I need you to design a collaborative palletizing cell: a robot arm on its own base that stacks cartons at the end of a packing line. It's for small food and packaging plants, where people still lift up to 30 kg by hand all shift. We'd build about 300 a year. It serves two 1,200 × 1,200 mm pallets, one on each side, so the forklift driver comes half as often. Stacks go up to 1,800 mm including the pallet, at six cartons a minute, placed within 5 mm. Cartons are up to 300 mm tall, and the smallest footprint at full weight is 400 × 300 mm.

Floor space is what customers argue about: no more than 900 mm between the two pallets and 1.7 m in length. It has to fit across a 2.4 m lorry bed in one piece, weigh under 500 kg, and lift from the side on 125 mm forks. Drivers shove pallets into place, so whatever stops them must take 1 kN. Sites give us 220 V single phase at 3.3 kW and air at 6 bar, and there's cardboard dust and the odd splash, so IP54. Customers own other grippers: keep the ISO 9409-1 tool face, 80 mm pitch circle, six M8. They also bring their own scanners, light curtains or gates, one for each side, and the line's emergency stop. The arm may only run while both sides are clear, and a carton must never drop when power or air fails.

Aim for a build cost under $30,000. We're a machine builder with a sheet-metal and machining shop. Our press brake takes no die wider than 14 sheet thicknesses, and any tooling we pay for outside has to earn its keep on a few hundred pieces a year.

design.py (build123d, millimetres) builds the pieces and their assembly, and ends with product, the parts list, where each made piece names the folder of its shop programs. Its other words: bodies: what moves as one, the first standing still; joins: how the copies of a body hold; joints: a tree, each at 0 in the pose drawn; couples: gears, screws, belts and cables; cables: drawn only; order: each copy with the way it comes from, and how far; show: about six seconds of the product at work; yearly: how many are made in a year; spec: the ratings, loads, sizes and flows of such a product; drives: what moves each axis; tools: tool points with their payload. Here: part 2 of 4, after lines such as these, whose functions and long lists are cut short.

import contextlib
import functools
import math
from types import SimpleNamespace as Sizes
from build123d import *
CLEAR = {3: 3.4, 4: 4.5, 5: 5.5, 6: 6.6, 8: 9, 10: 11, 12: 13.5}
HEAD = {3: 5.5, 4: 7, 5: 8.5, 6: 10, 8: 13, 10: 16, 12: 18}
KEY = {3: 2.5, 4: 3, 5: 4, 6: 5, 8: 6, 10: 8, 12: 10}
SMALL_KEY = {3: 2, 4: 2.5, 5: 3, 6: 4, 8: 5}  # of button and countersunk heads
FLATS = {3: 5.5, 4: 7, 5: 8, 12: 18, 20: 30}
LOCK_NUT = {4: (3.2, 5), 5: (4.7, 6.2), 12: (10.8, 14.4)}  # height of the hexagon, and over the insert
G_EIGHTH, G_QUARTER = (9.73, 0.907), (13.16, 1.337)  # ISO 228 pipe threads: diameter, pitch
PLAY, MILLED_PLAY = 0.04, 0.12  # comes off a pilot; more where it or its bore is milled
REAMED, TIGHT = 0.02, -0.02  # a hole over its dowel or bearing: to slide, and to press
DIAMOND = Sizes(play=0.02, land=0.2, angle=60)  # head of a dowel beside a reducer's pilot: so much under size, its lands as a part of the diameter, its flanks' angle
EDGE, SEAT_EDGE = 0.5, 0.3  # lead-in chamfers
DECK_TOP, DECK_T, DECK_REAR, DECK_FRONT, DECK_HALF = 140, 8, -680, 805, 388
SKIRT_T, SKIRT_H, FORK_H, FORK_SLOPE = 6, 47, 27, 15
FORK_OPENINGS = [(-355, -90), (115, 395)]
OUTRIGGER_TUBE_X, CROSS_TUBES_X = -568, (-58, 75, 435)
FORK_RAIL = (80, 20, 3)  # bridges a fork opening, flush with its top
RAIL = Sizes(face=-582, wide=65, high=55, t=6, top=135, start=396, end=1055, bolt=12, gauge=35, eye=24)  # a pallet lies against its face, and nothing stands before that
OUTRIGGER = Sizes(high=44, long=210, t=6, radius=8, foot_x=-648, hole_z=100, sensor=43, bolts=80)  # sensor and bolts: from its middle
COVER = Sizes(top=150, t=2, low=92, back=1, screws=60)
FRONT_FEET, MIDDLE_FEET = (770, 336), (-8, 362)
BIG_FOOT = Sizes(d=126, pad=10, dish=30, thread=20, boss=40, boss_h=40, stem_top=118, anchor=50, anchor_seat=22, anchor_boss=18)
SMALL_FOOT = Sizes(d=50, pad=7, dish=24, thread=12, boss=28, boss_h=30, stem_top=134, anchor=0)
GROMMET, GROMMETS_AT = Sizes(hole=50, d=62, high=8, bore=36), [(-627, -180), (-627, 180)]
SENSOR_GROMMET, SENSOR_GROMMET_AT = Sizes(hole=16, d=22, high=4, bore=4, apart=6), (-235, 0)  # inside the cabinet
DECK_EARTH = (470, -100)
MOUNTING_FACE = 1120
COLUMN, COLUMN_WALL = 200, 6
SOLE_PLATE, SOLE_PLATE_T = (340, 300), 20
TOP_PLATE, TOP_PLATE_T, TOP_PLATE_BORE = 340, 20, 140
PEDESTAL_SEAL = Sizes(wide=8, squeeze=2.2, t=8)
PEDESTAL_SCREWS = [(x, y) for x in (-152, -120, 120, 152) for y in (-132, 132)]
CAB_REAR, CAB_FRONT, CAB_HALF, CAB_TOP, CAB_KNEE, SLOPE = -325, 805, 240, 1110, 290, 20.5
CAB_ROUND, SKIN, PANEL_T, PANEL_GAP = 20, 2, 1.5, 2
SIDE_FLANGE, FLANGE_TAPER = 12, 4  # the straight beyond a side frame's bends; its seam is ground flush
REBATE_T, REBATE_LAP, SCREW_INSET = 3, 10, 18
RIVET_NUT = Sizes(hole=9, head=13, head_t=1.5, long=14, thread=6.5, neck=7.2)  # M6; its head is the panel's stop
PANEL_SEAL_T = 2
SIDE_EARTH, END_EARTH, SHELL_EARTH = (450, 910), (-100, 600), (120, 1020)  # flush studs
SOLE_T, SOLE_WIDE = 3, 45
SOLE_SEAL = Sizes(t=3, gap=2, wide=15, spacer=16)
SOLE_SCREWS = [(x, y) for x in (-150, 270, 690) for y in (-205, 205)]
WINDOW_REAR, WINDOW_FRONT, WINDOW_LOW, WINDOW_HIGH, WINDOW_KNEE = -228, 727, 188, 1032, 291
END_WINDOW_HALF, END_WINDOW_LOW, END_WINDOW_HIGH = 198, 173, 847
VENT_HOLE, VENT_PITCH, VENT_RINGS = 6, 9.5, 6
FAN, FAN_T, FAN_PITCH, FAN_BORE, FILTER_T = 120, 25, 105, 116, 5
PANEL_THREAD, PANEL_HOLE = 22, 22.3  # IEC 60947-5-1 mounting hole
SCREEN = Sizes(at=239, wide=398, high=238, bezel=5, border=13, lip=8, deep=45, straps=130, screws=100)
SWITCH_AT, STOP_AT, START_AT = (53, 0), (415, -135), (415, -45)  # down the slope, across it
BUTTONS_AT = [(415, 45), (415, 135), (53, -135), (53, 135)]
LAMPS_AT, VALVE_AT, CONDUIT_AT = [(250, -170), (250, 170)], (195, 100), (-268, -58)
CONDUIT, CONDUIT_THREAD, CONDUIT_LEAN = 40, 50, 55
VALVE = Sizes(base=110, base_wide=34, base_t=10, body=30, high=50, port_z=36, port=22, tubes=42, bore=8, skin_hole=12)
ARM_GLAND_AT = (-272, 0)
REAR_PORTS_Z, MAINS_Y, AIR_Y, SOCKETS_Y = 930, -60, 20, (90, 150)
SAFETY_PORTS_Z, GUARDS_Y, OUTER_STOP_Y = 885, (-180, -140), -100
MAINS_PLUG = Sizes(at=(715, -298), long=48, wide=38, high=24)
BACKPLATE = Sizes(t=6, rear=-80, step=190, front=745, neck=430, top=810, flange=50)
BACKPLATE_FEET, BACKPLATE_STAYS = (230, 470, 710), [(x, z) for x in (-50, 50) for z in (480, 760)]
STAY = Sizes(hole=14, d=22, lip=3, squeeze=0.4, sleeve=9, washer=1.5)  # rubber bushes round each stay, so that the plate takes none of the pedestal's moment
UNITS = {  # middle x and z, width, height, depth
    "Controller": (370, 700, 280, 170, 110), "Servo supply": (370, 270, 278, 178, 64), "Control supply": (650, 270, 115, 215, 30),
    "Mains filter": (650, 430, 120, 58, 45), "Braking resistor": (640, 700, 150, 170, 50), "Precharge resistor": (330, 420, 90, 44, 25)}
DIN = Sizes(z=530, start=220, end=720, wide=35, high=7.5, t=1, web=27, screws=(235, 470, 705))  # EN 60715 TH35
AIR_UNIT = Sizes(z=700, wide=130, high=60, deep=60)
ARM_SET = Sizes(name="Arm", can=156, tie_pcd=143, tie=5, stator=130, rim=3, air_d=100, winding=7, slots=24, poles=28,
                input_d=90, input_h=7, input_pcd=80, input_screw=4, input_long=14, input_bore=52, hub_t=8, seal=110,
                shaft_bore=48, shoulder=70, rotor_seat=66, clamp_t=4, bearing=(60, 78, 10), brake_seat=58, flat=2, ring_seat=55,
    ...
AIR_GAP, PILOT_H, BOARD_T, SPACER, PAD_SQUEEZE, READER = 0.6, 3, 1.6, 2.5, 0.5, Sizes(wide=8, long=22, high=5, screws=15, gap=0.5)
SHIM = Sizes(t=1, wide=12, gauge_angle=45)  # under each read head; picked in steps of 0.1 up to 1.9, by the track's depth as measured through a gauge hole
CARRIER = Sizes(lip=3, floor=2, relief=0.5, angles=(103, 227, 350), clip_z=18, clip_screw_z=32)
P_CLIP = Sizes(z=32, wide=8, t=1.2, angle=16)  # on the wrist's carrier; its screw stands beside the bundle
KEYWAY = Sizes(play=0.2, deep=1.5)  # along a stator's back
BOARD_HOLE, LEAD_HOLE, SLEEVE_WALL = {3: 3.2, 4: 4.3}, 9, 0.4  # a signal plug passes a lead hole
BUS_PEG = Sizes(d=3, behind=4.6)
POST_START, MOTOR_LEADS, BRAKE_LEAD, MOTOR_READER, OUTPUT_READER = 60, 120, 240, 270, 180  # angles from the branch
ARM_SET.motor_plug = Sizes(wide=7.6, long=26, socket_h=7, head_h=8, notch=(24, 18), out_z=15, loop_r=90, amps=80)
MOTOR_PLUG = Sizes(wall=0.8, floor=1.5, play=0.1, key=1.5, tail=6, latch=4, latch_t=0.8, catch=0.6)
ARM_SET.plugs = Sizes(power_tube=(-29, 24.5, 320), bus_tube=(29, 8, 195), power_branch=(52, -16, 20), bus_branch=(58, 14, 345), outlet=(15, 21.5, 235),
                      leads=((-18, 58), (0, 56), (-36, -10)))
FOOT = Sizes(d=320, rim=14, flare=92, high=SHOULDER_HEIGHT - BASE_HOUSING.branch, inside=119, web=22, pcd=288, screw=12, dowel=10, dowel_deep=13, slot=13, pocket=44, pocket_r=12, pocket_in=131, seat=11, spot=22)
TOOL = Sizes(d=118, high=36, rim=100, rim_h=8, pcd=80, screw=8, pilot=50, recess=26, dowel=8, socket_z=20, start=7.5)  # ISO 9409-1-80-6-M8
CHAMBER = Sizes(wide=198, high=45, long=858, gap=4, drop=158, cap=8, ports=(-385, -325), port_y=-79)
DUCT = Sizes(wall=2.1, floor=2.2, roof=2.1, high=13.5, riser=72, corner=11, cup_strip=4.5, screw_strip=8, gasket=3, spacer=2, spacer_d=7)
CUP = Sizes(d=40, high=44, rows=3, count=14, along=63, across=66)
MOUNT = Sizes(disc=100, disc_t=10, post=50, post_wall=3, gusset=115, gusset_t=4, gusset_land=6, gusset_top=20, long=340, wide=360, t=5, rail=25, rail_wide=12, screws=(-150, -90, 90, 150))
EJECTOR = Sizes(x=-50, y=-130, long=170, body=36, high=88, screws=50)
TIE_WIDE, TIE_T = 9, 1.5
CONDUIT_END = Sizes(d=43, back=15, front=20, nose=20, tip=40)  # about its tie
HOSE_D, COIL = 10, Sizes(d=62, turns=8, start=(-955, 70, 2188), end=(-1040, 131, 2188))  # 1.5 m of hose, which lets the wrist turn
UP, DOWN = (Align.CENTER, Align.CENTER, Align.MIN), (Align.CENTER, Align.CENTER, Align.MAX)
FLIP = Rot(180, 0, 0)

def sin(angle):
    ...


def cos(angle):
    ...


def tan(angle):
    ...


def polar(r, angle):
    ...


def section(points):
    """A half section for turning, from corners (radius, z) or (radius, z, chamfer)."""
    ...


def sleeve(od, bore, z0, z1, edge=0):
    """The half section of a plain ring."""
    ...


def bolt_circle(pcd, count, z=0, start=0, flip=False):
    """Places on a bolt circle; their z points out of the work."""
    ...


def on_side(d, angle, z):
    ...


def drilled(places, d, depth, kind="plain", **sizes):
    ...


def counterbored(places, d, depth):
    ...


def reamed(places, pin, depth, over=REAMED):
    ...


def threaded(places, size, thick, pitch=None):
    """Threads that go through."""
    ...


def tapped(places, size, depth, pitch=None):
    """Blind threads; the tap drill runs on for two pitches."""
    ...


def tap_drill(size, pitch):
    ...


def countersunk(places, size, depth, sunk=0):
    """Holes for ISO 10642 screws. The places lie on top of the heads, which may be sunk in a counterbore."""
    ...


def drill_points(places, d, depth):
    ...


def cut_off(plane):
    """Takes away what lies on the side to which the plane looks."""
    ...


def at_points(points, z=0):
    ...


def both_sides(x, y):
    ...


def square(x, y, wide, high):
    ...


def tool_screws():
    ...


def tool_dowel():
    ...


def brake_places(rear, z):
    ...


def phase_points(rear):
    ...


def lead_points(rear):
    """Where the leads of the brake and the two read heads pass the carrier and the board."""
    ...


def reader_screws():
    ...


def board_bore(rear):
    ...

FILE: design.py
def make_driver_board(rear):
    """The bare board, its parts toward +z."""
    with BuildPart() as board:
        Cylinder(rear.carrier / 2, BOARD_T, align=UP)
        drilled([Pos(0, 0, BOARD_T)], board_bore(rear), BOARD_T)
        drilled(bolt_circle(rear.tie_pcd, 3, BOARD_T, POST_START), BOARD_HOLE[rear.post], BOARD_T)
        for points, d in ((lead_points(rear), LEAD_HOLE), (phase_points(rear), rear.lead_hole)):
            drilled([Pos(x, -y, BOARD_T) for x, y in points], d, BOARD_T)
        if rear is ARM_SET:  # for the pegs of the Micro-Fit headers
            drilled([Pos(x, y, BOARD_T) * Rot(0, 0, heading) * Pos(-BUS_PEG.behind, 0) for x, y, heading in (rear.plugs.bus_tube, rear.plugs.bus_branch)], BUS_PEG.d, BOARD_T)
    return board.part


def make_stator(d):
    rear = d.rear
    with BuildPart() as stack:
        revolve(sleeve(rear.stator, rear.air_d, -d.stack, 0), Axis.Z)
        with PolarLocations(rear.air_d / 2, rear.slots):  # slot mouths
            Box(2.4, 1.5, d.stack, align=DOWN, mode=Mode.SUBTRACT)
        with Locations((rear.stator / 2, 0, 0)):
            Box(2 * KEYWAY.deep, rear.stator_key[0] + KEYWAY.play, d.stack, align=DOWN, mode=Mode.SUBTRACT)
    return stack.part


def make_end_winding(rear):
    outer, inner = rear.stator - 2 * rear.rim, rear.air_d + 2.6
    with BuildPart() as winding:
        revolve(section([(inner / 2, 0), (outer / 2, 0), (outer / 2, rear.winding, 1.5), (inner / 2, rear.winding, 1.5)]), Axis.Z)
        with Locations((0, 0, rear.winding / 3)):
            with PolarLocations((outer + inner) / 4, rear.slots, 180 / rear.slots):  # between the coils
                Box((outer - inner) / 2 + 2, 1, rear.winding, align=UP, mode=Mode.SUBTRACT)
    return winding.part


def make_rotor(d):
    rear, outer = d.rear, d.rear.air_d - 2 * AIR_GAP
    with BuildPart() as rotor:
        revolve(sleeve(outer, rear.rotor_seat, -d.stack - 2, 2), Axis.Z)
        with Locations((0, 0, 2)):
            with PolarLocations(outer / 2, rear.poles):  # between the magnets
                Box(6, 0.8, d.stack + 4, align=DOWN, mode=Mode.SUBTRACT)
    return rotor.part


def make_ring(od, bore, high, edge=0):
    with BuildPart() as ring:
        revolve(sleeve(od, bore, -high, 0, edge), Axis.Z)
    return ring.part


def make_bearing_ring(size, outer):
    bore, od, wide = size
    middle = (bore + od) / 2
    with BuildPart() as ring:
        revolve(sleeve(*((od, middle + 0.2) if outer else (middle - 0.2, bore)), -wide, 0, 0.3), Axis.Z)
        for z in (0, 1 - wide):  # the gap over the shields
            revolve(sleeve(middle + (od - bore) / 8, middle - (od - bore) / 8, z - 1, z), Axis.Z, mode=Mode.SUBTRACT)
    return ring.part


def make_lip_seal(rear):
    lip, od, wide = rear.input_d / 2, rear.seal / 2, rear.hub_t
    with BuildPart() as seal:
        revolve(section([(od, 0), (od, wide, 0.5), (od - 2, wide), (od - 2, 1.5), (lip + 3, 1.5), (lip + 2.5, wide - 1.5), (lip, wide - 1.5), (lip, wide - 2.5), (lip + 1.5, 0)]), Axis.Z)
    return seal.part


def make_brake_body(rear):
    """Friction plate, armature and coil body round the disc; z = 0 lies on the end shield."""
    hub, od, slot = rear.brake_seat / 2 + 4.5, rear.brake / 2, rear.disc / 2 + 0.5
    with BuildPart() as body:
        revolve(section([(hub, 0), (od, 0), (od, -rear.brake_h, EDGE), (hub, -rear.brake_h), (hub, -6.2), (slot, -6.2), (slot, -1.8), (hub, -1.8)]), Axis.Z)
        drilled(brake_places(rear, -rear.brake_h), CLEAR[rear.brake_screw], rear.brake_h)
        with Locations(Rot(0, 0, MOTOR_LEADS) * Pos(slot + 1, 0, 0)):  # channel for the motor's leads
            Box(od, 2 * rear.lead_pitch + 2 * rear.lead_d + 1, rear.brake_h, align=(Align.MIN, Align.CENTER, Align.MAX), mode=Mode.SUBTRACT)
    return body.part


def make_brake_disc(rear):
    with BuildPart() as disc:
        revolve(sleeve(rear.brake_seat + 8, 0, -rear.brake_h, -1), Axis.Z)
        revolve(sleeve(rear.disc, 0, -6, -2), Axis.Z)
        with BuildSketch():
            Circle(rear.brake_seat / 2)
            with Locations((rear.brake_seat / 2 - rear.flat + 0.02, 0)):
                Rectangle(5, rear.brake_seat, align=(Align.MIN, Align.CENTER), mode=Mode.SUBTRACT)
        extrude(amount=-rear.brake_h, mode=Mode.SUBTRACT)
    return disc.part


def ring_screw(rear, d):
    """In the hub of the motor's encoder ring, over the shaft's flat."""
    return on_side(d, 0, (rear.output_h + 1 + rear.ring_h) / 2)


def ring_screw_long(rear):
    return (rear.motor_ring - rear.ring_seat) / 2 + 0.2


def make_motor_encoder_ring(rear):
    step = rear.output_h + 1
    with BuildPart() as ring:
        revolve(section([(rear.ring_seat / 2, rear.ring_h), (rear.motor_ring / 2, rear.ring_h), (rear.motor_ring / 2, 0), (rear.output_ring / 2 + 1, 0), (rear.output_ring / 2 + 1, step), (rear.ring_seat / 2, step)]), Axis.Z)
        drilled([ring_screw(rear, rear.motor_ring)], 3, ring_screw_long(rear))
    return ring.part


def make_read_head():
    with BuildPart() as head:
        Box(READER.wide, READER.long, READER.high, align=UP)
        drilled(reader_screws(), 3, READER.high - 0.5)
    return head.part


def make_shim():
    with BuildPart() as shim:
        with BuildSketch():
            RectangleRounded(SHIM.wide, READER.long, 1)
        extrude(amount=SHIM.t)
        drilled([FLIP], LEAD_HOLE, SHIM.t)
        drilled(reader_screws(), CLEAR[3], SHIM.t)
    return shim.part


def make_motor_socket(rear):
    """A shroud with one corner filled as a key, three pins for the board, and a catch for the plug's latch."""
    p, m = rear.motor_plug, MOTOR_PLUG
    with BuildPart() as socket:
        Box(p.wide, p.long, p.socket_h, align=UP)
        extrude(Plane.XY.offset(m.floor) * motor_plug_nose(rear, 0), p.socket_h, mode=Mode.SUBTRACT)
        with GridLocations(0, rear.lead_pitch, 1, 3):
            Cylinder(rear.lead_hole / 2 - 0.05, BOARD_T, align=DOWN)
        with BuildSketch(Plane.XZ):
            Polygon((-p.wide / 2, p.socket_h - 2), (-p.wide / 2, p.socket_h), (-p.wide / 2 - m.catch, p.socket_h - 2), align=None)
        extrude(amount=m.latch / 2, both=True)
    return socket.part


def motor_plug_nose(rear, play):
    p, m = rear.motor_plug, MOTOR_PLUG
    x, y = p.wide / 2 - m.wall - play, p.long / 2 - m.wall - play
    return Face(Wire.make_polygon([(-x, -y), (x, -y), (x, y - m.key), (x - m.key, y), (-x, y)]))


def make_motor_plug(rear):
    """As it sits in its socket; the leads leave its head along +x."""
    p, m = rear.motor_plug, MOTOR_PLUG
    side, hook, top = -p.wide / 2, p.socket_h - 2 - m.play, p.socket_h + p.head_h
    inner, outer = side - m.catch - m.play, side - m.catch - m.play - m.latch_t
    nose = Plane.XY.offset(m.floor + m.play) * motor_plug_nose(rear, m.play)
    with BuildPart() as plug:
        with Locations((m.tail / 2, 0, p.socket_h)):
            Box(p.wide + m.tail, p.long, p.head_h, align=UP)
        extrude(nose, p.socket_h - m.floor - m.play)
        with BuildSketch(Plane.XZ):
            Polygon((side, top), (outer, top), (outer, hook - 1.5), (inner, hook - 1.5), (side - m.play, hook), (inner, hook), (inner, top - 1), (side, top - 1), align=None)
        extrude(amount=m.latch / 2, both=True)
    return plug.part


def make_p_clip(rear):
    """Its tab lies on the carrier, z = 0, with the screw at the origin; the bundle runs along x."""
    c = P_CLIP
    beside, out = -rear.way * sin(c.angle), rear.way * cos(c.angle) - rear.carrier / 2
    with BuildPart() as clip:
        with Locations((0, (beside + c.wide / 2) / 2, 0)):
            Box(c.wide, c.wide / 2 - beside, c.t, align=UP)
        with Locations(Pos(0, beside, out) * Rot(0, 90, 0)):
            Cylinder(rear.bundle / 2 + c.t, c.wide)
            Cylinder(rear.bundle / 2, c.wide, mode=Mode.SUBTRACT)
        drilled([Pos(0, 0, c.t)], CLEAR[rear.post], c.t)
    return clip.part


def make_cable_clip(rear):
    """Its foot lies on the carrier, z = 0, with the screw at the origin; the bundle runs along x."""
    out, along = rear.way - rear.carrier / 2, CARRIER.clip_z - CARRIER.clip_screw_z
    with BuildPart() as clip:
        with Locations((along / 2, 0, 0)):
            Box(10 - along, 12, 2, align=UP)
        with Locations((along, 0, 0)):
            Box(10, 12, out, align=UP)
        with Locations(Pos(along, 0, out) * Rot(0, 90, 0)):
            Cylinder(rear.bundle / 2 + 2, 10)
            Cylinder(rear.bundle / 2, 10, mode=Mode.SUBTRACT)
        drilled([Pos(0, 0, 2)], CLEAR[4], 2)
    return clip.part


def make_flanged_bush(od, bore, flange, long):
    """Grips or guides a bundle of leads in a bore; the flange lies on z = 0."""
    with BuildPart() as bush:
        revolve(section([(bore / 2, -long), (od / 2, -long, 0.3), (od / 2, 0), (flange / 2, 0), (flange / 2, 1), (bore / 2, 1, 0.4)]), Axis.Z)
    return bush.part


def make_gap_pad(rear):
    """Under the board's transistors and the motor's socket."""
    with BuildPart() as pad:
        with Locations(Rot(0, 0, MOTOR_LEADS) * Pos(rear.lead_r, 0, 0)):
            Box(*rear.pad, SPACER + PAD_SQUEEZE, align=DOWN)
    return pad.part


def make_standoff(size, high, stud):
    with BuildPart() as post:
        with BuildSketch():
            RegularPolygon(FLATS[size] / 2, 6, major_radius=False)
        extrude(amount=high)
        Cylinder(size / 2, stud, align=DOWN)
        drilled([Pos(0, 0, high)], size, standoff_thread(size, high))
    return post.part


def standoff_thread(size, high):
    return min(high - 2, 2.5 * size)


def make_socket_screw(size, length):  # ISO 4762
    with BuildPart() as screw:
        revolve(section([(0, -length), (size / 2, -length, 0.08 * size), (size / 2, 0), (HEAD[size] / 2, 0), (HEAD[size] / 2, size, 0.08 * size), (0, size)]), Axis.Z)
        with BuildSketch(Plane.XY.offset(size)):
            RegularPolygon(KEY[size] / 2, 6, major_radius=False)
        extrude(amount=-0.55 * size, mode=Mode.SUBTRACT)
    return screw.part


def make_countersunk_screw(size, length):  # ISO 10642
    with BuildPart() as screw:
        revolve(section([(0, -length), (size / 2, -length, 0.08 * size), (size / 2, -0.62 * size), (1.12 * size, 0), (0, 0)]), Axis.Z)
        with BuildSketch():
            RegularPolygon(SMALL_KEY[size] / 2, 6, major_radius=False)
        extrude(amount=-0.44 * size, mode=Mode.SUBTRACT)
    return screw.part


def make_button_screw(size, length, flange=0):  # ISO 7380
    r, high, lift = {3: 2.85, 4: 3.8, 5: 4.75, 6: 5.25}[size], 0.55 * size, 1.2 * bool(flange)
    with BuildPart() as screw:
        rim = [(flange / 2, 0), (flange / 2, lift), (r, lift)] if flange else [(r, 0), (r, 0.15 * high)]
        revolve(section([(0, -length), (size / 2, -length, 0.08 * size), (size / 2, 0), *rim, (0.8 * r, 0.65 * high), (0.52 * r, high), (0, high)]), Axis.Z)
        with BuildSketch(Plane.XY.offset(high)):
            RegularPolygon(SMALL_KEY[size] / 2, 6, major_radius=False)
        extrude(amount=-0.6 * high, mode=Mode.SUBTRACT)
    return screw.part


def make_set_screw(size, length):  # ISO 4026
    with BuildPart() as screw:
        revolve(section([(0, -length), (size / 2, -length, 0.12 * size), (size / 2, 0), (0, 0)]), Axis.Z)
        with BuildSketch():
            RegularPolygon(size / 4, 6, major_radius=False)
        extrude(amount=-0.7 * size, mode=Mode.SUBTRACT)
    return screw.part


def make_nut(size, flats, high):
    with BuildPart() as nut:
        with BuildSketch():
            RegularPolygon(flats / 2, 6, major_radius=False)
            Circle(size / 2, mode=Mode.SUBTRACT)
        extrude(amount=high)
    return nut.part


def make_lock_nut(size):
    hexagon, high = LOCK_NUT[size]
    nut = make_nut(size, FLATS[size], hexagon)
    with BuildPart() as locking:
        add(nut)
        revolve(sleeve(0.94 * FLATS[size], size, hexagon, high), Axis.Z)
    return locking.part


def make_pin(d, length):
    with BuildPart() as pin:
        revolve(sleeve(d, 0, 0, length, 0.1 * d), Axis.Z)
    return pin.part


def make_diamond_pin(d, length):
    """Its round half is pressed in. Its head bears on two lands, at +y and -y, and is relieved along x."""
    head, land, half, slope = (d - DIAMOND.play) / 2, DIAMOND.land * d / 2, length / 2, tan(DIAMOND.angle / 2)
    tip = math.sqrt(head ** 2 - land ** 2) + land / slope
    with BuildPart() as pin:
        revolve(section([(0, 0), (d / 2, 0, 0.1 * d), (d / 2, half), (head, half), (head, length, 0.1 * d), (0, length)]), Axis.Z)
        with BuildSketch(Plane.XY.offset(half)):
            Circle(d)
            Polygon((0, -tip), (tip * slope, 0), (0, tip), (-tip * slope, 0), align=None, mode=Mode.SUBTRACT)
        extrude(amount=half, mode=Mode.SUBTRACT)
    return pin.part


def make_turned(*corners):
    """A bought round piece, from its outline."""
    with BuildPart() as piece:
        revolve(section(list(corners)), Axis.Z)
    return piece.part


def make_cable_tie(r, apart):
    """Drawn tight round a link of radius r and the conduit, which lies apart from it along x."""
    with BuildPart() as tie:
        for grow, mode in ((TIE_T, Mode.ADD), (0, Mode.SUBTRACT)):
            big, small = r + grow, CONDUIT_END.d / 2 + grow
            lean = math.degrees(math.acos((big - small) / apart))
            with BuildSketch():
                with BuildLine():
                    link = CenterArc((0, 0), big, lean, 360 - 2 * lean)
                    hose = CenterArc((apart, 0), small, -lean, 2 * lean)
                    Line(link @ 1, hose @ 0)
                    Line(hose @ 1, link @ 0)
                make_face()
            extrude(amount=TIE_WIDE / 2, both=True, mode=mode)
        with Locations((-r - TIE_T - 2.5, 0, 0)):
            Box(6, 12, TIE_WIDE + 3)
    return tie.part


# ---------------------------------------------------------------- Gripper


def cup_points():
    return [((i - (CUP.count - 1) / 2) * CUP.along, (k - 1) * CUP.across) for i in range(CUP.count) for k in range(CUP.rows)]


def chamber_ports():
    return [(x, CHAMBER.port_y) for x in CHAMBER.ports]


def chamber_screws():
    return [(x, y) for x in MOUNT.screws for y in (-CUP.across, CUP.across)]


def end_screws():
    return square(0, -CHAMBER.high / 2, CHAMBER.wide - 14, CHAMBER.high - 14)


def chamber_section():
    """Two low ducts over the cups; the near one rises to the ports, and the cell above them stays dry. The top lies on y = 0."""
    d, row, bottom = DUCT, CUP.across, -CHAMBER.high
    edge, floor, strip, roof = CHAMBER.wide / 2 - d.corner, bottom + d.floor, bottom + d.cup_strip, bottom + d.high
    side, low, dry = CHAMBER.wide / 2 - d.wall, bottom + d.corner, roof + d.roof
    duct = [(d.wall / 2, roof), (d.wall / 2, strip), (8, strip), (8, floor), (row - 8, floor), (row - 8, strip), (row + 8, strip), (row + 8, floor), (edge, floor), (edge, low), (side, low)]
    riser = [(side, -d.corner), (edge, -d.corner), (edge, -d.screw_strip), (d.riser, -d.screw_strip), (d.riser, roof)]
    cell = [(d.roof - d.riser, dry), (side, dry), (side, -d.corner), (edge, -d.corner), (edge, -d.wall), (row + 6, -d.wall), (row + 6, -d.screw_strip), (row - 6, -d.screw_strip),
            (row - 6, -d.wall), (6 - row, -d.wall), (6 - row, -d.screw_strip), (d.roof - d.riser, -d.screw_strip)]
    with BuildSketch() as profile:
        with Locations((0, bottom / 2)):
            RectangleRounded(CHAMBER.wide, CHAMBER.high, 2)
        for corners in ([*duct, (side, roof)], [(-y, z) for y, z in reversed(duct + riser)], cell):
            Polygon(*corners, align=None, mode=Mode.SUBTRACT)
        with Locations((0, -d.wall)):  # a web from the top to the ducts
            Rectangle(d.roof, -d.wall - dry, align=(Align.CENTER, Align.MAX))
        with Locations(*[(y, z) for y in (-CHAMBER.wide / 2, CHAMBER.wide / 2) for z in (-7, 7 + bottom)]):  # two lines along each side
            Rectangle(2, 4, mode=Mode.SUBTRACT)
    return profile.sketch


def make_chamber():
    profile, (size, pitch) = Plane.YZ * chamber_section(), G_EIGHTH
    cups = [Pos(x, y, -CHAMBER.high) * FLIP for x, y in cup_points()]
    middle, deep = [p for p in cups if not p.position.Y], 9
    with BuildPart() as chamber:
        extrude(profile, CHAMBER.long / 2, both=True)
        threaded([p for p in cups if p.position.Y], size, DUCT.cup_strip, pitch)
        tapped(middle, size, deep, pitch)  # this row notches the web, and so joins both ducts
        drill_points(middle, tap_drill(size, pitch), deep + 2 * pitch)
        threaded(at_points(chamber_ports()), G_QUARTER[0], DUCT.screw_strip, G_QUARTER[1])
        threaded(at_points(chamber_screws()), 5, DUCT.screw_strip)
        for end in chamber_ends():
            tapped([end * p for p in at_points(end_screws())], 4, 12)
    return chamber.part


def chamber_ends():
    return [Rot(0, 0, angle) * Plane.YZ.offset(CHAMBER.long / 2).location for angle in (0, 180)]


def make_chamber_cap():
    with BuildPart() as cap:
        with BuildSketch():
            with Locations((0, -CHAMBER.high / 2)):
                RectangleRounded(CHAMBER.wide, CHAMBER.high, 4)
        extrude(amount=CHAMBER.cap)
        countersunk(at_points(end_screws(), CHAMBER.cap), 4, CHAMBER.cap)
    return cap.part


def make_chamber_gasket():
    with BuildPart() as gasket:
        with BuildSketch():
            with Locations((0, -CHAMBER.high / 2)):
                RectangleRounded(CHAMBER.wide, CHAMBER.high, 4)
            with Locations(*end_screws()):
                Circle(DUCT.spacer_d / 2 + 0.2, mode=Mode.SUBTRACT)
        extrude(amount=DUCT.gasket)
    return gasket.part


def chamber_y():
    return [side * (CHAMBER.wide + CHAMBER.gap) / 2 for side in (-1, 1)]


def mount_screws():
    return [(x, middle + y) for middle in chamber_y() for x, y in chamber_screws()]


def ejector_screws():
    return [(EJECTOR.x, EJECTOR.y + side * EJECTOR.screws / 2) for side in (-1, 1)]


MOUNT_PLATE_Z = -CHAMBER.drop + MOUNT.rail + MOUNT.t  # its top, from the tool face
POST_H = -MOUNT.disc_t - MOUNT_PLATE_Z


def make_mount_plate():
    with BuildPart() as plate:
        with BuildSketch():
            RectangleRounded(MOUNT.long, MOUNT.wide, 8)
            with Locations((-125, 0), (125, 0)):
                RectangleRounded(60, 44, 10, mode=Mode.SUBTRACT)
            with Locations(*square(0, 0, 250, 236)):
                RectangleRounded(44, 56, 10, mode=Mode.SUBTRACT)
        extrude(amount=-MOUNT.t)
        drilled(at_points(mount_screws()), CLEAR[5], MOUNT.t)
        threaded(at_points(ejector_screws()), 5, MOUNT.t)
        drilled(bolt_circle(TOOL.pcd, 6), 15, MOUNT.t)  # a driver reaches the flange's screws
        drilled([Pos()], 20, MOUNT.t)
    return plate.part


def make_mount_disc():
    """z = 0 lies on the tool face, the pilot toward -z."""
    with BuildPart() as disc:
        pilot = (TOOL.pilot - PLAY) / 2
        revolve(section([(10, -4, EDGE), (pilot, -4, EDGE), (pilot, 0), (MOUNT.disc / 2, 0, EDGE), (MOUNT.disc / 2, MOUNT.disc_t, EDGE), (10, MOUNT.disc_t, EDGE)]), Axis.Z)
        lift = Pos(0, 0, MOUNT.disc_t - TOOL.high)
        drilled([lift * p for p in tool_screws()], CLEAR[TOOL.screw], MOUNT.disc_t)
        drilled([lift * tool_dowel()], TOOL.dowel + 0.2, MOUNT.disc_t)
    return disc.part


def make_gusset(wide, high, thick, land, top):
    with BuildPart() as gusset:
        with BuildSketch():
            Polygon((land, 0), (wide, 0), (wide, 6), (top, high), (0, high), (0, land), align=None)
        extrude(amount=thick)
    return gusset.part


def make_box_tube(wide, high, wall, length):
    with BuildPart() as tube:
        with BuildSketch():
            RectangleRounded(wide, high, 2 * wall)
            RectangleRounded(wide - 2 * wall, high - 2 * wall, wall, mode=Mode.SUBTRACT)
        extrude(amount=length)
    return tube.part


def make_mount_rail():
    with BuildPart() as rail:
        Box(MOUNT.long, MOUNT.rail_wide, MOUNT.rail, align=UP)
        drilled(at_points([(x, 0) for x in MOUNT.screws], MOUNT.rail), CLEAR[5], MOUNT.rail)
    return rail.part


def make_cup():
    neck, pitch = 6.4, (CUP.high - 9) / 2.6
    outside = [(neck, -5), (neck, -12)]
    for k in range(2):
        outside += [(0.45 * CUP.d, -14 - (k + 0.3) * pitch), (0.47 * CUP.d, -14 - (k + 0.6) * pitch), (0.34 * CUP.d, -14 - (k + 1) * pitch)]
    outside += [(CUP.d / 2, -5 - CUP.high)]
    with BuildPart() as cup:
        revolve(section(outside + [(r - 2.4, z - 1.5 * (1 < k < 3)) for k, (r, z) in reversed(list(enumerate(outside)))]), Axis.Z)
    return cup.part


def make_fitting(size, stud, flats, hexagon, neck, high, bore):
    """A pipe fitting: thread below z = 0, hexagon and neck above."""
    with BuildPart() as fitting:
        with BuildSketch():
            RegularPolygon(flats / 2, 6, major_radius=False)
        extrude(amount=hexagon)
        Cylinder(size / 2, stud, align=DOWN)
        Cylinder(neck / 2, high, align=UP)
        drilled([Pos(0, 0, high)], bore, high + stud)
    return fitting.part

def make_ejector():
    """A multi-stage ejector with its valves and vacuum switch, on its foot; four vacuum ports look along -x."""
    with BuildPart() as ejector:
        Box(EJECTOR.body + 14, EJECTOR.screws + 12, 5, align=UP)
        Box(EJECTOR.body + 8, EJECTOR.body - 6, EJECTOR.high - 10, align=UP)
        with Locations((0, 0, EJECTOR.high - EJECTOR.body / 2)):
            Box(EJECTOR.body + 4, EJECTOR.body, EJECTOR.body)
            Cylinder(EJECTOR.body / 2 - 2, EJECTOR.long, rotation=(0, 90, 0))
            with Locations((-EJECTOR.long / 2 + 12, 0, 0)):
                Box(24, EJECTOR.body, EJECTOR.body)
        drilled(at_points(both_sides(0, EJECTOR.screws / 2), 5), CLEAR[5], 5)
    return ejector.part


# ---------------------------------------------------------------- Deck and pedestal

DECK_UNDER = DECK_TOP - DECK_T
BETWEEN_SKIRTS = 2 * (DECK_HALF - SKIRT_T)
BETWEEN_RAILS = BETWEEN_SKIRTS - 2 * FORK_RAIL[0]
FORK_RAIL_LONG = CROSS_TUBES_X[0] - OUTRIGGER_TUBE_X
COLUMN_Z = DECK_TOP + SOLE_PLATE_T
COLUMN_H = MOUNTING_FACE - TOP_PLATE_T - COLUMN_Z
BACKPLATE_Y = COLUMN / 2 + STAY.lip
OUTRIGGER_FRONT, OUTRIGGER_TOP = RAIL.face - RAIL.t, RAIL.top - RAIL.t  # it lies in the rail's inside corner
OUTRIGGER_WIDE, OUTRIGGER_Y = OUTRIGGER_FRONT - DECK_REAR, DECK_HALF + OUTRIGGER.long / 2


def backplate_feet():
    return [(x, BACKPLATE_Y + BACKPLATE.flange - 13) for x in BACKPLATE_FEET]


def make_deck():
    with BuildPart() as deck:
        with BuildSketch():
            with Locations(((DECK_FRONT + DECK_REAR) / 2, 0)):
                Rectangle(DECK_FRONT - DECK_REAR, 2 * DECK_HALF)
        extrude(amount=-DECK_T)
        drilled(at_points(both_sides(*FRONT_FEET)), BIG_FOOT.thread + 4, DECK_T)
        drilled(at_points(both_sides(*MIDDLE_FEET)), SMALL_FOOT.thread + 4, DECK_T)
        drilled(at_points(GROMMETS_AT), GROMMET.hole, DECK_T)
        drilled(at_points([SENSOR_GROMMET_AT]), SENSOR_GROMMET.hole, DECK_T)
        threaded(at_points([DECK_EARTH]), 5, DECK_T)
        threaded(at_points(PEDESTAL_SCREWS), 10, DECK_T)
        threaded(at_points(SOLE_SCREWS + backplate_feet()), 8, DECK_T)
    return deck.part


def make_side_skirt():
    corners = [(DECK_REAR, 0), (DECK_REAR, -SKIRT_H)]
    for start, end in FORK_OPENINGS:
        corners += [(start - FORK_SLOPE / 2, -SKIRT_H), (start + FORK_SLOPE / 2, FORK_H - SKIRT_H), (end - FORK_SLOPE / 2, FORK_H - SKIRT_H), (end + FORK_SLOPE / 2, -SKIRT_H)]
    with BuildPart() as skirt_plate:
        with BuildSketch():
            Polygon(*corners, (DECK_FRONT, -SKIRT_H), (DECK_FRONT, 0), align=None)
        extrude(amount=SKIRT_T)
    return skirt_plate.part


def make_end_skirt():
    with BuildPart() as skirt_plate:
        Box(BETWEEN_SKIRTS, SKIRT_H, SKIRT_T, align=(Align.CENTER, Align.MAX, Align.MIN))
    return skirt_plate.part


def make_foot_boss(foot):
    with BuildPart() as boss:
        revolve(sleeve(foot.boss, 0, -foot.boss_h, 0, 1), Axis.Z)
        threaded([Pos()], foot.thread, foot.boss_h)
    return boss.part


def bent_strip(corners, thick, radius):
    """The section of a bent sheet: corners are those of its outside, the metal lies to the left of them."""
    points = [Vector(*p) for p in corners]
    lefts = [Vector(-(b - a).Y, (b - a).X).normalized() for a, b in zip(points, points[1:])]
    inner = [p + (a + b) * (thick / (1 + a.dot(b))) for p, a, b in zip(points, lefts[:1] + lefts, lefts + lefts[-1:])]
    with BuildSketch() as strip:
        with BuildLine():
            outside = FilletPolyline(*points, radius=radius + thick)
            inside = FilletPolyline(*inner, radius=radius)
            Line(points[0], inner[0])
            Line(points[-1], inner[-1])
        make_face()
    return strip.sketch


def cover_screws():
    """On the outrigger's rear leg."""
    return [Pos(-OUTRIGGER_WIDE, y, OUTRIGGER.hole_z - OUTRIGGER_TOP) * Rot(0, -90, 0) for y in (-COVER.screws, COVER.screws)]


def rail_bolts():
    return at_points(both_sides(RAIL.t - RAIL.gauge, OUTRIGGER.bolts))


def sensor_seat(side):
    """On the outrigger's front leg, toward the deck."""
    return Pos(0, -side * OUTRIGGER.sensor, OUTRIGGER.hole_z - OUTRIGGER_TOP) * Rot(0, 90, 0)


def make_outrigger():
    """A channel along y, the same for either side; its origin lies in the middle of its upper front edge."""
    o = OUTRIGGER
    profile = Plane.XZ * bent_strip([(0, -o.high), (0, 0), (-OUTRIGGER_WIDE, 0), (-OUTRIGGER_WIDE, -o.high)], o.t, o.radius)
    with BuildPart() as channel:
        extrude(profile, o.long / 2, both=True)
        drilled([sensor_seat(side) for side in (-1, 1)], 18.5, o.t)
        drilled(rail_bolts(), CLEAR[RAIL.bolt], o.t)
        drilled([Pos(o.foot_x - OUTRIGGER_FRONT, 0)], BIG_FOOT.thread + 4, o.t)
        threaded(cover_screws(), 5, o.t)
    return channel.part


def make_outrigger_end():
    """Closes the channel, and backs the leg that the rail bears on."""
    o = OUTRIGGER
    with BuildPart() as plate:
        with BuildSketch():
            Rectangle(OUTRIGGER_WIDE - 2 * o.t, o.high - o.t, align=(Align.CENTER, Align.MAX))
            chamfer(vertices().group_by(Axis.Y)[-1], o.radius)
        extrude(amount=o.t / 2, both=True)
    return plate.part


def make_outrigger_cover():
    """Over the rail's bolts, with the outrigger's origin; its lip stands on the rail."""
    c = COVER
    front, rear, top = RAIL.t - c.back, -OUTRIGGER_WIDE - c.t, c.top - OUTRIGGER_TOP
    profile = Plane.XZ * bent_strip([(front, RAIL.t), (front, top), (rear, top), (rear, c.low - OUTRIGGER_TOP)], c.t, c.t)
    with BuildPart() as cover:
        extrude(profile, OUTRIGGER.long / 2, both=True)
        drilled([p * Pos(0, 0, c.t) for p in cover_screws()], CLEAR[5], c.t)
    return cover.part


def make_rail(side):
    """Angle steel along z, with z = 0 beside the outrigger's middle: the web lies at x = 0 and hangs to -y, the flange runs to -x."""
    on_outrigger = Pos(-RAIL.t, -RAIL.t, 0) * Rot(-90, 0, 0)
    with BuildPart() as rail:
        with BuildSketch(Plane.XY.offset(side * (OUTRIGGER_Y - RAIL.start))):
            Polygon((0, 0), (-RAIL.wide, 0), (-RAIL.wide, -RAIL.t), (-RAIL.t, -RAIL.t), (-RAIL.t, -RAIL.high), (0, -RAIL.high), align=None)
        extrude(amount=RAIL.end - RAIL.start, dir=(0, 0, -side))
        drilled([on_outrigger * p * Pos(0, 0, RAIL.t) for p in rail_bolts()], CLEAR[RAIL.bolt], RAIL.t)
        drilled([on_outrigger * sensor_seat(side) * Pos(0, 0, RAIL.t)], RAIL.eye, RAIL.t)  # the sensor's head lies sunk in it
    return rail.part


def make_foot_stem(foot):
    """It turns in the dish, so that an anchored foot can still be levelled; its collar under the dish takes a pull."""
    neck, collar, under = 0.3 * foot.thread, 0.6 * foot.thread, foot.pad + 6
    with BuildPart() as stem:
        revolve(section([(0, foot.pad + 1), (collar, foot.pad + 1), (collar, under), (neck, under), (neck, foot.dish), (foot.thread / 2, foot.dish),
                         (foot.thread / 2, foot.stem_top, 1), (0, foot.stem_top)]), Axis.Z)
        with BuildSketch(Plane.XY.offset(foot.dish)):
            RegularPolygon(FLATS[foot.thread] / 2 - 2, 6, major_radius=False)
        extrude(amount=0.7 * foot.thread)
    return stem.part


def anchor_places(foot, z):
    """Two opposite M10 floor anchors share the stem's pull, so that neither is pried."""
    return bolt_circle(2 * foot.anchor, 2, z)


def make_foot_dish(foot):
    neck, room, under = 0.3 * foot.thread, 0.6 * foot.thread + 0.5, foot.pad + 6
    with BuildPart() as dish:
        revolve(section([(room, foot.pad), (foot.d / 2, foot.pad), (foot.d / 2, foot.pad + 4, 1.5), (0.36 * foot.d, foot.pad + 8), (0.8 * foot.thread, foot.dish),
                         (neck, foot.dish), (neck, under), (room, under)]), Axis.Z)
        if foot.anchor:  # each anchor clamps a steel boss to the floor, and no rubber
            with Locations(*anchor_places(foot, 0)):
                Cylinder(foot.anchor_boss / 2, foot.pad, align=UP)
            drilled(anchor_places(foot, foot.dish), CLEAR[10], foot.dish)
            counterbored(anchor_places(foot, foot.dish), foot.anchor_seat, foot.dish - foot.pad - 4)
    return dish.part


def make_foot_pad(foot):
    with BuildPart() as pad:
        revolve(section([(0, 0), (foot.d / 2, 0, 1.5), (foot.d / 2, foot.pad), (0, foot.pad)]), Axis.Z)
        if foot.anchor:
            drilled(anchor_places(foot, foot.pad), foot.anchor_boss, foot.pad)
    return pad.part


def column_holes():
    """Threads for the backplate and the air unit."""
    stays = [Pos(x, COLUMN / 2, z - COLUMN_Z) * Rot(-90, 0, 0) for x, z in BACKPLATE_STAYS]
    air = [air_unit_place() * p for p in unit_screws(AIR_UNIT.wide, AIR_UNIT.high, 0)]
    return stays, [Pos(0, 0, -COLUMN_Z) * p for p in air]


def air_unit_place():
    return Plane((-COLUMN / 2, 0, AIR_UNIT.z), x_dir=(0, -1, 0), z_dir=(-1, 0, 0)).location


def make_column():
    tube, (stays, air) = make_box_tube(COLUMN, COLUMN, COLUMN_WALL, COLUMN_H), column_holes()
    with BuildPart() as column:
        add(tube)
        threaded(stays, 6, COLUMN_WALL)
        threaded(air, 5, COLUMN_WALL)
    return column.part


def make_sole_plate():
    with BuildPart() as plate:
        with BuildSketch():
            RectangleRounded(*SOLE_PLATE, 15)
            RectangleRounded(COLUMN - 50, COLUMN - 50, 20, mode=Mode.SUBTRACT)
        extrude(amount=SOLE_PLATE_T)
        drilled(at_points(PEDESTAL_SCREWS, SOLE_PLATE_T), CLEAR[10], SOLE_PLATE_T)
    return plate.part


def make_top_plate():
    with BuildPart() as plate:
        revolve(sleeve(TOP_PLATE, TOP_PLATE_BORE, -TOP_PLATE_T, 0, 1), Axis.Z)
        threaded(bolt_circle(FOOT.pcd, 6, start=30), FOOT.screw, TOP_PLATE_T)
        reamed(bolt_circle(FOOT.pcd, 2), FOOT.dowel, 12, TIGHT)
    return plate.part


# ---------------------------------------------------------------- Cabinet

# Middles of the rounded corners, seen from the side
CORNER_REAR = (CAB_REAR + CAB_ROUND, CAB_TOP - CAB_ROUND)
CORNER_KNEE = (CAB_KNEE - CAB_ROUND * tan(SLOPE / 2), CAB_TOP - CAB_ROUND)
CORNER_FRONT = (CAB_FRONT - CAB_ROUND, CORNER_KNEE[1] - (CAB_FRONT - CAB_ROUND - CORNER_KNEE[0]) * tan(SLOPE))
FLAT_HALF = CAB_HALF - CAB_ROUND
SEAM_HALF = FLAT_HALF - SIDE_FLANGE
CONSOLE = Plane((CAB_KNEE, 0, CAB_TOP), x_dir=(cos(SLOPE), 0, -sin(SLOPE)), z_dir=(sin(SLOPE), 0, cos(SLOPE))).location


def side_window(grow=0):
    """The side panel's opening, grown all round."""
    knee, front = WINDOW_KNEE + grow * tan(SLOPE / 2), WINDOW_FRONT + grow
    high = WINDOW_HIGH + grow
    return [(WINDOW_REAR - grow, WINDOW_LOW - grow), (front, WINDOW_LOW - grow), (front, high - (front - knee) * tan(SLOPE)), (knee, high), (WINDOW_REAR - grow, high)]


def end_window(grow=0):
    half, low, high = END_WINDOW_HALF + grow, END_WINDOW_LOW - grow, END_WINDOW_HIGH + grow
    return [(-half, low), (half, low), (half, high), (-half, high)]


def side_screws():
    (rear, low), (front, _), _, (knee, high), _ = side_window(-SCREW_INSET)
    return [(66, low), (509, low), (front, 380), (front, 775), (509, high - (509 - knee) * tan(SLOPE)), (66, high), (rear, 775), (rear, 380)]


def end_screws_of_panel():
    (left, low), (right, _), (_, high), _ = end_window(-SCREW_INSET)
    return [(y, z) for y in (left, right) for z in (low, (low + high) / 2, high)]


def quarter_round():
    """The section of a rounded edge, in the first quadrant."""
    return Face(Wire([Edge.make_circle(CAB_ROUND, start_angle=0, end_angle=90), Edge.make_line((0, CAB_ROUND), (0, CAB_ROUND - SKIN)),
                      Edge.make_circle(CAB_ROUND - SKIN, start_angle=0, end_angle=90), Edge.make_line((CAB_ROUND - SKIN, 0), (CAB_ROUND, 0))]))


def side_flanges(side):
    """For each edge of a side frame: the plane in which its bend starts, its length, and the flange beyond that bend."""
    corners = [(CORNER_FRONT[0], DECK_TOP), CORNER_FRONT, CORNER_KNEE, CORNER_REAR, (CORNER_REAR[0], DECK_TOP)]
    for a, b in zip(corners, corners[1:]):
        start, end = Vector(*a, side * CAB_ROUND), Vector(*b, side * CAB_ROUND)
        along = (end - start).normalized()
        outward, on = Vector(along.Y, -along.X), Vector(0, 0, side * SIDE_FLANGE)
        tips = [p + on + along * way * FLANGE_TAPER * (p.Y > DECK_TOP) for p, way in ((end, -1), (start, 1))]
        inside = Face(Wire.make_polygon([p + outward * (CAB_ROUND - SKIN) for p in (start, end, *tips)]))
        yield Plane(start, x_dir=outward, z_dir=outward.cross(Vector(0, 0, -side))), end - start, Solid.extrude(inside, outward * SKIN)


def make_side_frame(side):
    """Flat on z = 0, with four edges bent toward side * z."""
    with BuildPart() as frame:
        with BuildSketch():
            Polygon((CORNER_FRONT[0], DECK_TOP), CORNER_FRONT, CORNER_KNEE, CORNER_REAR, (CORNER_REAR[0], DECK_TOP), align=None)
            Polygon(*side_window(), align=None, mode=Mode.SUBTRACT)
        extrude(amount=side * SKIN)
        for across, along, flange in side_flanges(side):
            extrude(across * quarter_round(), along.length, dir=along.normalized())
            add(flange)
    return frame.part


def make_corner(angle):
    """A ball corner between two bent edges that meet at this angle; its tip lies on the z axis, its middle along +x."""
    with BuildPart() as corner:
        revolve(Rot(0, 0, -angle / 2) * (Plane.XZ * quarter_round()), Axis.Z, angle)
        if angle < 45:  # root gap for the weld
            cut_off(-Plane.XY.offset(0.3))
    return corner.part


def corner_place(middle, side, looks):
    """Where a ball corner sits; looks is the angle of its middle above +x."""
    return Plane((middle[0], side * FLAT_HALF, middle[1]), x_dir=(cos(looks), 0, sin(looks)), z_dir=(0, side, 0)).location


def make_top_skin():
    front = (CAB_FRONT, CAB_TOP - (CAB_FRONT - CAB_KNEE) * tan(SLOPE))
    profile = Plane.XZ * bent_strip([(CAB_FRONT, FRONT_SEAM), front, (CAB_KNEE, CAB_TOP), (CAB_REAR, CAB_TOP), (CAB_REAR, REAR_SEAM)], SKIN, CAB_ROUND - SKIN)
    with BuildPart() as skin:
        extrude(profile, FLAT_HALF, both=True)
        for side in (-1, 1):
            add([near_side(side * CAB_HALF) * flange for *_, flange in side_flanges(side)], mode=Mode.SUBTRACT)
        drilled([Pos(0, 0, CAB_TOP)], TOP_PLATE + 4, SKIN)
        drilled(at_points([CONDUIT_AT], CAB_TOP), CONDUIT_THREAD + 0.5, SKIN)
        drilled(at_points([*LAMPS_AT, VALVE_AT, ARM_GLAND_AT], CAB_TOP), PANEL_HOLE, SKIN)
        drilled([Pos(*VALVE_AT, CAB_TOP) * p for p in at_points(both_sides(0, VALVE.tubes))], VALVE.skin_hole, SKIN)
        drilled([CONSOLE * p for p in at_points([SWITCH_AT, STOP_AT, START_AT, *BUTTONS_AT])], PANEL_HOLE, SKIN)
        with Locations(CONSOLE * Pos(SCREEN.at, 0, 0)):
            Box(SCREEN.high - 2 * SCREEN.lip + 1, SCREEN.wide - 2 * SCREEN.lip + 1, SKIN, align=DOWN, mode=Mode.SUBTRACT)
    return skin.part


FRONT_SEAM, REAR_SEAM = END_WINDOW_HIGH, 1060  # where the top skin is welded to the end frames, and ground flush
REAR_PORTS = [(y, REAR_PORTS_Z) for y in (MAINS_Y, AIR_Y, *SOCKETS_Y)] + [(y, SAFETY_PORTS_Z) for y in (*GUARDS_Y, OUTER_STOP_Y)]


def make_end_frame(top, ports=()):
    with BuildPart() as frame:
        with BuildSketch():
            Polygon((-SEAM_HALF, DECK_TOP), (SEAM_HALF, DECK_TOP), (SEAM_HALF, top), (-SEAM_HALF, top), align=None)
            Polygon(*end_window(), align=None, mode=Mode.SUBTRACT)
        extrude(amount=-SKIN)
        if ports:
            drilled([Pos(-y, z) for y, z in ports], PANEL_HOLE, SKIN)
            drilled([Pos(*SHELL_EARTH)], 5, SKIN)
    return frame.part


def make_rebate(window, screws):  # behind an opening, for its panel to lie on
    with BuildPart() as rebate:
        with BuildSketch():
            Polygon(*window(REBATE_LAP), align=None)
            Polygon(*window(-REBATE_LAP), align=None, mode=Mode.SUBTRACT)
            with Locations(*screws()):
                Circle(SCREW_INSET)
        extrude(amount=-REBATE_T)
        drilled(at_points(screws()), RIVET_NUT.hole, REBATE_T)
    return rebate.part


def make_panel_seal(window, screws):
    with BuildPart() as seal:
        with BuildSketch():
            Polygon(*window(-PANEL_GAP), align=None)
            Polygon(*window(-REBATE_LAP), align=None, mode=Mode.SUBTRACT)
            with Locations(*screws()):
                Circle(RIVET_NUT.head + 1)
        extrude(amount=PANEL_SEAL_T)
        drilled(at_points(screws(), PANEL_SEAL_T), RIVET_NUT.head + 1, PANEL_SEAL_T)
    return seal.part


def make_pedestal_seal():
    bore = TOP_PLATE - 2 * PEDESTAL_SEAL.squeeze
    with BuildPart() as seal:
        revolve(sleeve(bore + 2 * PEDESTAL_SEAL.wide, bore, 0, PEDESTAL_SEAL.t), Axis.Z)
    return seal.part


def vent_points(at):
    return [at] + [(at[0] + x, at[1] + y) for k in range(1, VENT_RINGS + 1) for x, y in (polar(k * VENT_PITCH, 60 * i / k) for i in range(6 * k))]


def make_panel(window, screws, earth, vent=None, rivets=()):
    with BuildPart() as panel:
        with BuildSketch():
            Polygon(*window(-PANEL_GAP), align=None)
            fillet(vertices(), 2)
        extrude(amount=PANEL_T)
        drilled(at_points(screws(), PANEL_T), 7.5, PANEL_T)
        drilled(at_points([earth], PANEL_T), 5, PANEL_T)
        if vent:
            drilled(at_points(vent_points(vent), PANEL_T), VENT_HOLE, PANEL_T)
            drilled(at_points([*square(*vent, FAN_PITCH, FAN_PITCH), *rivets], PANEL_T), 4, PANEL_T)
    return panel.part


def sole_frame(inset, wide):
    """A strip along the inside of the cabinet's walls."""
    long, across = CAB_FRONT - CAB_REAR - 2 * inset, 2 * (CAB_HALF - inset)
    with BuildSketch() as frame:
        with Locations(((CAB_FRONT + CAB_REAR) / 2, 0)):
            RectangleRounded(long, across, CAB_ROUND - inset)
            RectangleRounded(long - 2 * wide, across - 2 * wide, 10, mode=Mode.SUBTRACT)
    return frame.sketch


def make_sole():
    outline = sole_frame(SKIN, SOLE_WIDE)
    with BuildPart() as sole:
        extrude(outline, SOLE_T)
        drilled(at_points(SOLE_SCREWS, SOLE_T), CLEAR[8], SOLE_T)
    return sole.part


def make_sole_seal():
    outline = sole_frame(SKIN + 3, SOLE_SEAL.wide)
    with BuildPart() as seal:
        extrude(outline, SOLE_SEAL.t)
    return seal.part


def unit_screws(wide, high, z=2):
    """The fixing holes in the lugs of a bought unit."""
    return at_points(square(0, 0, wide + 14, high - 20), z)


def make_backplate():
    """Its face lies on z = 0, x and y as the cabinet's x and height; the foot is bent to -z."""
    b = BACKPLATE
    foot = Plane.YZ * bent_strip([(DECK_TOP + 20, 0), (DECK_TOP, 0), (DECK_TOP, -b.flange)], b.t, 1.5 * b.t)
    with BuildPart() as plate:
        with BuildSketch():
            Polygon((b.step, DECK_TOP + 20), (b.front, DECK_TOP + 20), (b.front, b.top), (b.rear, b.top), (b.rear, b.neck), (b.step, b.neck), align=None)
        extrude(amount=-b.t)
        extrude(Pos(b.step, 0, 0) * foot, b.front - b.step, dir=(1, 0, 0))
        drilled([Pos(x, DECK_TOP, BACKPLATE_Y - y) * Rot(90, 0, 0) for x, y in backplate_feet()], CLEAR[8], b.t)
        drilled(at_points(BACKPLATE_STAYS), STAY.hole, b.t)
        threaded([Pos(x, z) * p for x, z, wide, high, _ in UNITS.values() for p in unit_screws(wide, high, 0)] + at_points([(x, DIN.z) for x in DIN.screws]), 5, b.t)
    return plate.part


# ---------------------------------------------------------------- Bought units of the cabinet


def make_stay_bush():
    """One goes into the hole from each side; z = 0 lies on the backplate, and sleeve and screw squeeze the lip."""
    s, neck = STAY, BACKPLATE.t / 2 - 0.5
    lip = s.lip + s.squeeze
    with BuildPart() as bush:
        revolve(section([(s.sleeve / 2, lip), (s.d / 2, lip, 1), (s.d / 2, 0), (s.hole / 2 + 0.2, 0), (s.hole / 2 + 0.2, -neck, 0.5), (s.sleeve / 2, -neck)]), Axis.Z)
    return bush.part


def make_stay_sleeve():
    s = STAY
    with BuildPart() as liner:
        revolve(sleeve(s.sleeve, CLEAR[6], -BACKPLATE.t - s.lip, s.lip), Axis.Z)
        revolve(sleeve(s.d, CLEAR[6], s.lip, s.lip + s.washer), Axis.Z)
    return liner.part


def make_unit(wide, high, deep):
    """A cased unit on two lugs, with cooling slots and a row of terminals."""
    with BuildPart() as unit:
        Box(wide, high, deep, align=UP)
        Box(wide + 28, high, 2, align=UP)
        drilled(unit_screws(wide, high), CLEAR[5], 2)
        with Locations((0, 0, deep)):
            with GridLocations(10, 0, int(wide / 14), 1):
                Box(4, high / 2, 2, mode=Mode.SUBTRACT)
            with Locations((0, 8 - high / 2, 0)):
                with GridLocations(wide / 7, 0, 6, 1):
                    Box(wide / 10, 8, 8, mode=Mode.SUBTRACT)
    return unit.part


def make_din_rail():
    web, top = DIN.web / 2, DIN.high
    half = [(web, 0), (web, top - DIN.t), (DIN.wide / 2, top - DIN.t), (DIN.wide / 2, top), (web - DIN.t, top), (web - DIN.t, DIN.t)]
    with BuildPart() as rail:
        with BuildSketch(Plane.YZ.offset(DIN.start)):
            Polygon(*half, *[(-y, z) for y, z in reversed(half)], align=None)
        extrude(amount=DIN.end - DIN.start)
        drilled([Pos(x, 0, DIN.t) for x in DIN.screws], CLEAR[5], DIN.t)
    return rail.part


def make_din_unit(wide, high, deep):
    with BuildPart() as unit:
        with Locations((0, 0, DIN.high - 3)):
            Box(wide, high, 0.7 * deep, align=UP)
            Box(wide, 0.55 * high, deep, align=UP)
            Box(wide, DIN.wide - 1.2, 3, align=UP, mode=Mode.SUBTRACT)
        with Locations((0, 0, DIN.high)):  # its clip takes the rail's edges
            Box(wide, DIN.wide, DIN.t, align=DOWN, mode=Mode.SUBTRACT)
    return unit.part


def make_fan():
    with BuildPart() as fan:
        with BuildSketch(Plane.XY, Plane.XY.offset(FAN_T - 4)):
            RectangleRounded(FAN, FAN, 6)
        extrude(amount=4)
        Cylinder(FAN / 2 - 0.2, FAN_T, align=UP)
        with GridLocations(FAN_PITCH, FAN_PITCH, 2, 2):
            Cylinder(5, FAN_T, align=UP)
        drilled([Pos(0, 0, FAN_T)], FAN_BORE, FAN_T)
        drilled(at_points(square(0, 0, FAN_PITCH, FAN_PITCH), FAN_T), 4.3, FAN_T)
        Cylinder(21, FAN_T - 1, align=UP)
        with PolarLocations(39.5, 4):  # struts
            Box(39, 4, 3, align=UP)
        with Locations(*[Rot(0, 0, 360 * k / 7) * Pos(37, 0, 14) * Rot(35, 0, 0) for k in range(7)]):  # blades
            Box(36, 26, 1.2)
    return fan.part


def make_fan_filter():
    with BuildPart() as guard:
        with BuildSketch():
            RectangleRounded(FAN, FAN, 6)
        extrude(amount=FILTER_T)
        drilled(at_points(square(0, 0, FAN_PITCH, FAN_PITCH), FILTER_T), 4.3, FILTER_T)
        with GridLocations(0, 9, 1, 10):
            Box(84, 6, FILTER_T, align=UP, mode=Mode.SUBTRACT)
    return guard.part


def barrel(d=PANEL_THREAD, long=14, bore=0):
    """Corners of the threaded barrel that a panel's unit has behind z = 0."""
    return [(bore / 2, -long), (d / 2, -long), (d / 2, 0)]


def make_switch_plate():
    with BuildPart() as plate:
        with BuildSketch():
            RectangleRounded(64, 64, 3)
        extrude(amount=9)
        Cylinder(PANEL_THREAD / 2, 14, align=DOWN)
    return plate.part


def make_switch_knob():
    with BuildPart() as knob:
        Cone(26, 24, 16, align=UP)
        with BuildSketch(Plane.XY.offset(16)):
            SlotOverall(46, 14)
        extrude(amount=18, taper=3)
    return knob.part


def make_contact_block(wide, high, deep):
    """Screws onto a barrel from behind the panel."""
    with BuildPart() as block:
        Cylinder(15, 14, align=UP)
        with Locations((0, 0, 14)):
            Box(wide, high, deep - 14, align=UP)
        drilled([FLIP], PANEL_THREAD, 14)
    return block.part


def make_screen():
    s = SCREEN
    with BuildPart() as screen:
        with BuildSketch():
            RectangleRounded(s.high, s.wide, 4)
        extrude(amount=s.bezel)
        Box(s.high - 2 * s.lip, s.wide - 2 * s.lip, s.deep, align=DOWN)
        with Locations((0, 0, s.bezel)):
            Box(s.high - 2 * s.border, s.wide - 2 * s.border, 3, align=DOWN, mode=Mode.SUBTRACT)
        drilled(screen_screws(), 5, 10)
    return screen.part


def screen_screws():
    return [p * FLIP for p in at_points(square(0, 0, SCREEN.screws, 2 * SCREEN.straps), -SCREEN.deep)]


def make_screen_glass():
    with BuildPart() as glass:
        Box(*screen_pane(), 2, align=DOWN)
    return glass.part


def screen_pane():
    return SCREEN.high - 2 * SCREEN.border - 2, SCREEN.wide - 2 * SCREEN.border - 2


def make_screen_bed():
    with BuildPart() as bed:
        Box(*screen_pane(), 1, align=DOWN)
        Box(*(size - 12 for size in screen_pane()), 1, align=DOWN, mode=Mode.SUBTRACT)
    return bed.part


def make_screen_clamp():
    """A strap across the screen's back, whose ends bear on the skin."""
    s = SCREEN
    with BuildPart() as clamp:
        with Locations((0, 0, -SKIN)):
            Box(s.high + 8, 30, s.deep + 4 - SKIN, align=DOWN)
        Box(s.high - 2 * s.lip + 4, 30, s.deep, align=DOWN, mode=Mode.SUBTRACT)
        drilled(at_points([(-s.screws / 2, 0), (s.screws / 2, 0)], -s.deep), CLEAR[5], 4)
    return clamp.part


def conduit_mouth():
    return Pos(0, 0, 20) * Rot(0, -CONDUIT_LEAN, 0) * Pos(0, 0, 30)


def make_conduit_elbow():
    r = CONDUIT_THREAD / 2
    with BuildPart() as elbow:
        revolve(section([*barrel(CONDUIT_THREAD), (r + 5, 0), (r + 5, 6, 1.5), (r - 1, 6), (r - 1, 20), (0.7 * r, 36), (0, 43)]), Axis.Z)
        with Locations(conduit_mouth()):
            Cylinder(r - 2, 30, align=DOWN)
        drilled([conduit_mouth()], CONDUIT - 8, 38)
        drilled([Pos(0, 0, -14) * FLIP], CONDUIT - 6, 38)
    return elbow.part


def valve_ports():
    return [Pos(0, 0, VALVE.port_z) * Rot(0, 0, angle) * on_side(2 * VALVE.port, 0, 0) for angle in (90, -90)]


def make_air_valve():
    """Its two tubes come up through its base, which seals round them."""
    v = VALVE
    with BuildPart() as valve:
        with BuildSketch():
            SlotOverall(v.base, v.base_wide, rotation=90)
        extrude(amount=v.base_t)
        Cylinder(v.body / 2, v.high, align=UP)
        Cylinder(PANEL_THREAD / 2, 14, align=DOWN)
        with Locations((0, 0, v.high)):  # knob
            Cone(8, 11, 10, align=UP)
        with Locations(Pos(0, 0, v.port_z) * Rot(90, 0, 0)):
            Cylinder(11, 2 * v.port)
            Cylinder(v.bore / 2, 2 * v.port, mode=Mode.SUBTRACT)
        drilled(valve_ports(), G_QUARTER[0], 10)
        drilled(at_points(both_sides(0, v.tubes), v.base_t), HOSE_D, v.base_t)
    return valve.part


ELBOW_LEG = 20


def make_push_in_elbow():
    """Thread below z = 0; the tube enters along -x."""
    out = VALVE.tubes - VALVE.port
    stem = make_fitting(G_QUARTER[0], 8, 17, 6, 13, out, VALVE.bore)
    with BuildPart() as elbow:
        add(stem)
        with Locations(Pos(ELBOW_LEG, 0, out) * Rot(0, 90, 0)):
            Cylinder(8, ELBOW_LEG + 8, align=DOWN)
            Cylinder(HOSE_D / 2, ELBOW_LEG + 4, align=DOWN, mode=Mode.SUBTRACT)
        drilled([Pos(0, 0, out)], VALVE.bore, out)
    return elbow.part


def make_twin_grommet(g, thick):
    """For two cables side by side."""
    with BuildPart() as grommet:
        revolve(section(grommet_corners(g, thick, 0)), Axis.Z)
        drilled(at_points(both_sides(0, g.apart / 2), g.high), g.bore, g.high + thick + 2)
    return grommet.part


def grommet_corners(g, thick, bore):
    lip = g.hole / 2 + 2
    return [(bore / 2, -thick - 2), (lip, -thick - 2, 1.5), (lip, -thick), (g.hole / 2, -thick), (g.hole / 2, 0), (g.d / 2, 0), (g.d / 2, g.high, 2), (bore / 2, g.high, 2 * bool(bore))]


LUG_END = (21.8, 0, 3.35)  # where its wire enters


def make_ring_terminal():
    with BuildPart() as terminal:
        with BuildSketch():
            Circle(9.5 / 2)
            Rectangle(12, 4.8, align=(Align.MIN, Align.CENTER))
            Circle(5.3 / 2, mode=Mode.SUBTRACT)
        extrude(amount=1)
        with Locations(Pos(*LUG_END) * Rot(0, 90, 0)):
            Cylinder(LUG_END[2] - 0.1, 13.5, align=DOWN)
    return terminal.part


def make_mains_plug():
    """Its cable enters at the origin; the pins look along +x."""
    p = MAINS_PLUG
    with BuildPart() as plug:
        with BuildSketch():
            Polygon((0, -10), (p.long / 2, -p.wide / 2), (p.long, -p.wide / 2), (p.long, p.wide / 2), (p.long / 2, p.wide / 2), (0, 10), align=None)
        extrude(amount=p.high / 2, both=True)
        fillet(plug.edges(), 3)
        with Locations(Plane.YZ.offset(p.long)):
            with Locations((-9.5, -4), (9.5, -4), (0, 5)):
                Box(2, 6, 18, align=UP)
    return plug.part

# ---------------------------------------------------------------- The parts list and the order of assembly

PIECES, SHAPES, PLACES, BODIES = {}, {}, {}, {"cell": []}
JOINS, JOINTS, COUPLES, DRIVES, ORDER, CABLES = [], [], [], [], [], []
BENCHES = [ORDER]
PLUS_Z, MINUS_Z = (0, 0, 1), (0, 0, -1)

CASTING, BAR, EXTRUSION, PLATE, SHEET = "aluminium A356", "aluminium 6061-T6", "aluminium 6063-T6", "mild steel S235", "steel DC01"
WHITE, GREY, BLACK, BLUE = "#f1f3f5 paint", "#6c7276 paint", "#17181a paint", "#2c3f8f paint"
BRIGHT, DARK, RED, PALE = "aluminium", "#1c1d20 plastic", "#c0182a plastic", "#e9edf0 plastic"


def made(name, material, finish, maker, *sizes, **facts):
    PIECES[name] = {"folder": name.lower().replace(" ", "_"), "material": material, "finish": finish, **facts}
    SHAPES[name] = functools.partial(maker, *sizes)
    return name


def bought(name, sold_as, maker, *sizes, **facts):
    PIECES[name] = {"bought": sold_as, **facts}
    SHAPES[name] = functools.partial(maker, *sizes)
    return name


def socket_screw(size, length):
    return bought(f"Socket screw M{size}x{length}", f"ISO4762 M{size}x{length}", make_socket_screw, size, length)


def countersunk_screw(size, length):
    return bought(f"Countersunk screw M{size}x{length}", f"ISO10642 M{size}x{length}", make_countersunk_screw, size, length)


def button_screw(size, length):
    return bought(f"Button screw M{size}x{length}", f"ISO7380 M{size}x{length}", make_button_screw, size, length, finish="blackened steel")


def lock_nut(size):
    return bought(f"Lock nut M{size}", f"ISO10511 M{size}", make_lock_nut, size)


def stud(size, length):  # pressed in before the sheet is coated, so that its head doesn't show
    return bought(f"Stud M{size}x{length}", f"STUD M{size}x{length}", make_turned, (0, 0), (size / 2, 0), (size / 2, length), (0, length), finish=GREY)


def cable_grip(hole, bore):
    return bought(f"Cable grip {hole}x{bore:g}", f"split rubber strain relief for a {hole} mm bore and a {bore:g} mm bundle", make_flanged_bush, hole + 0.4, bore, hole + 3, 5,
                  material="rubber", finish="black rubber")


def wire_guide(rear):
    """Smooth and wide: the leads turn freely in it."""
    return bought(f"{rear.name} wire guide", f"flanged plain bush {rear.guide} x {rear.tube_bore}, plastic", make_flanged_bush, rear.tube_bore + 0.05, rear.guide, rear.tube_bore + 3, 9,
                  material="PA6", finish=PALE)


def dowel(d, length, **facts):
    return bought(f"Dowel {d}x{length}", f"ISO2338 {d}x{length}", make_pin, d, length, **facts)
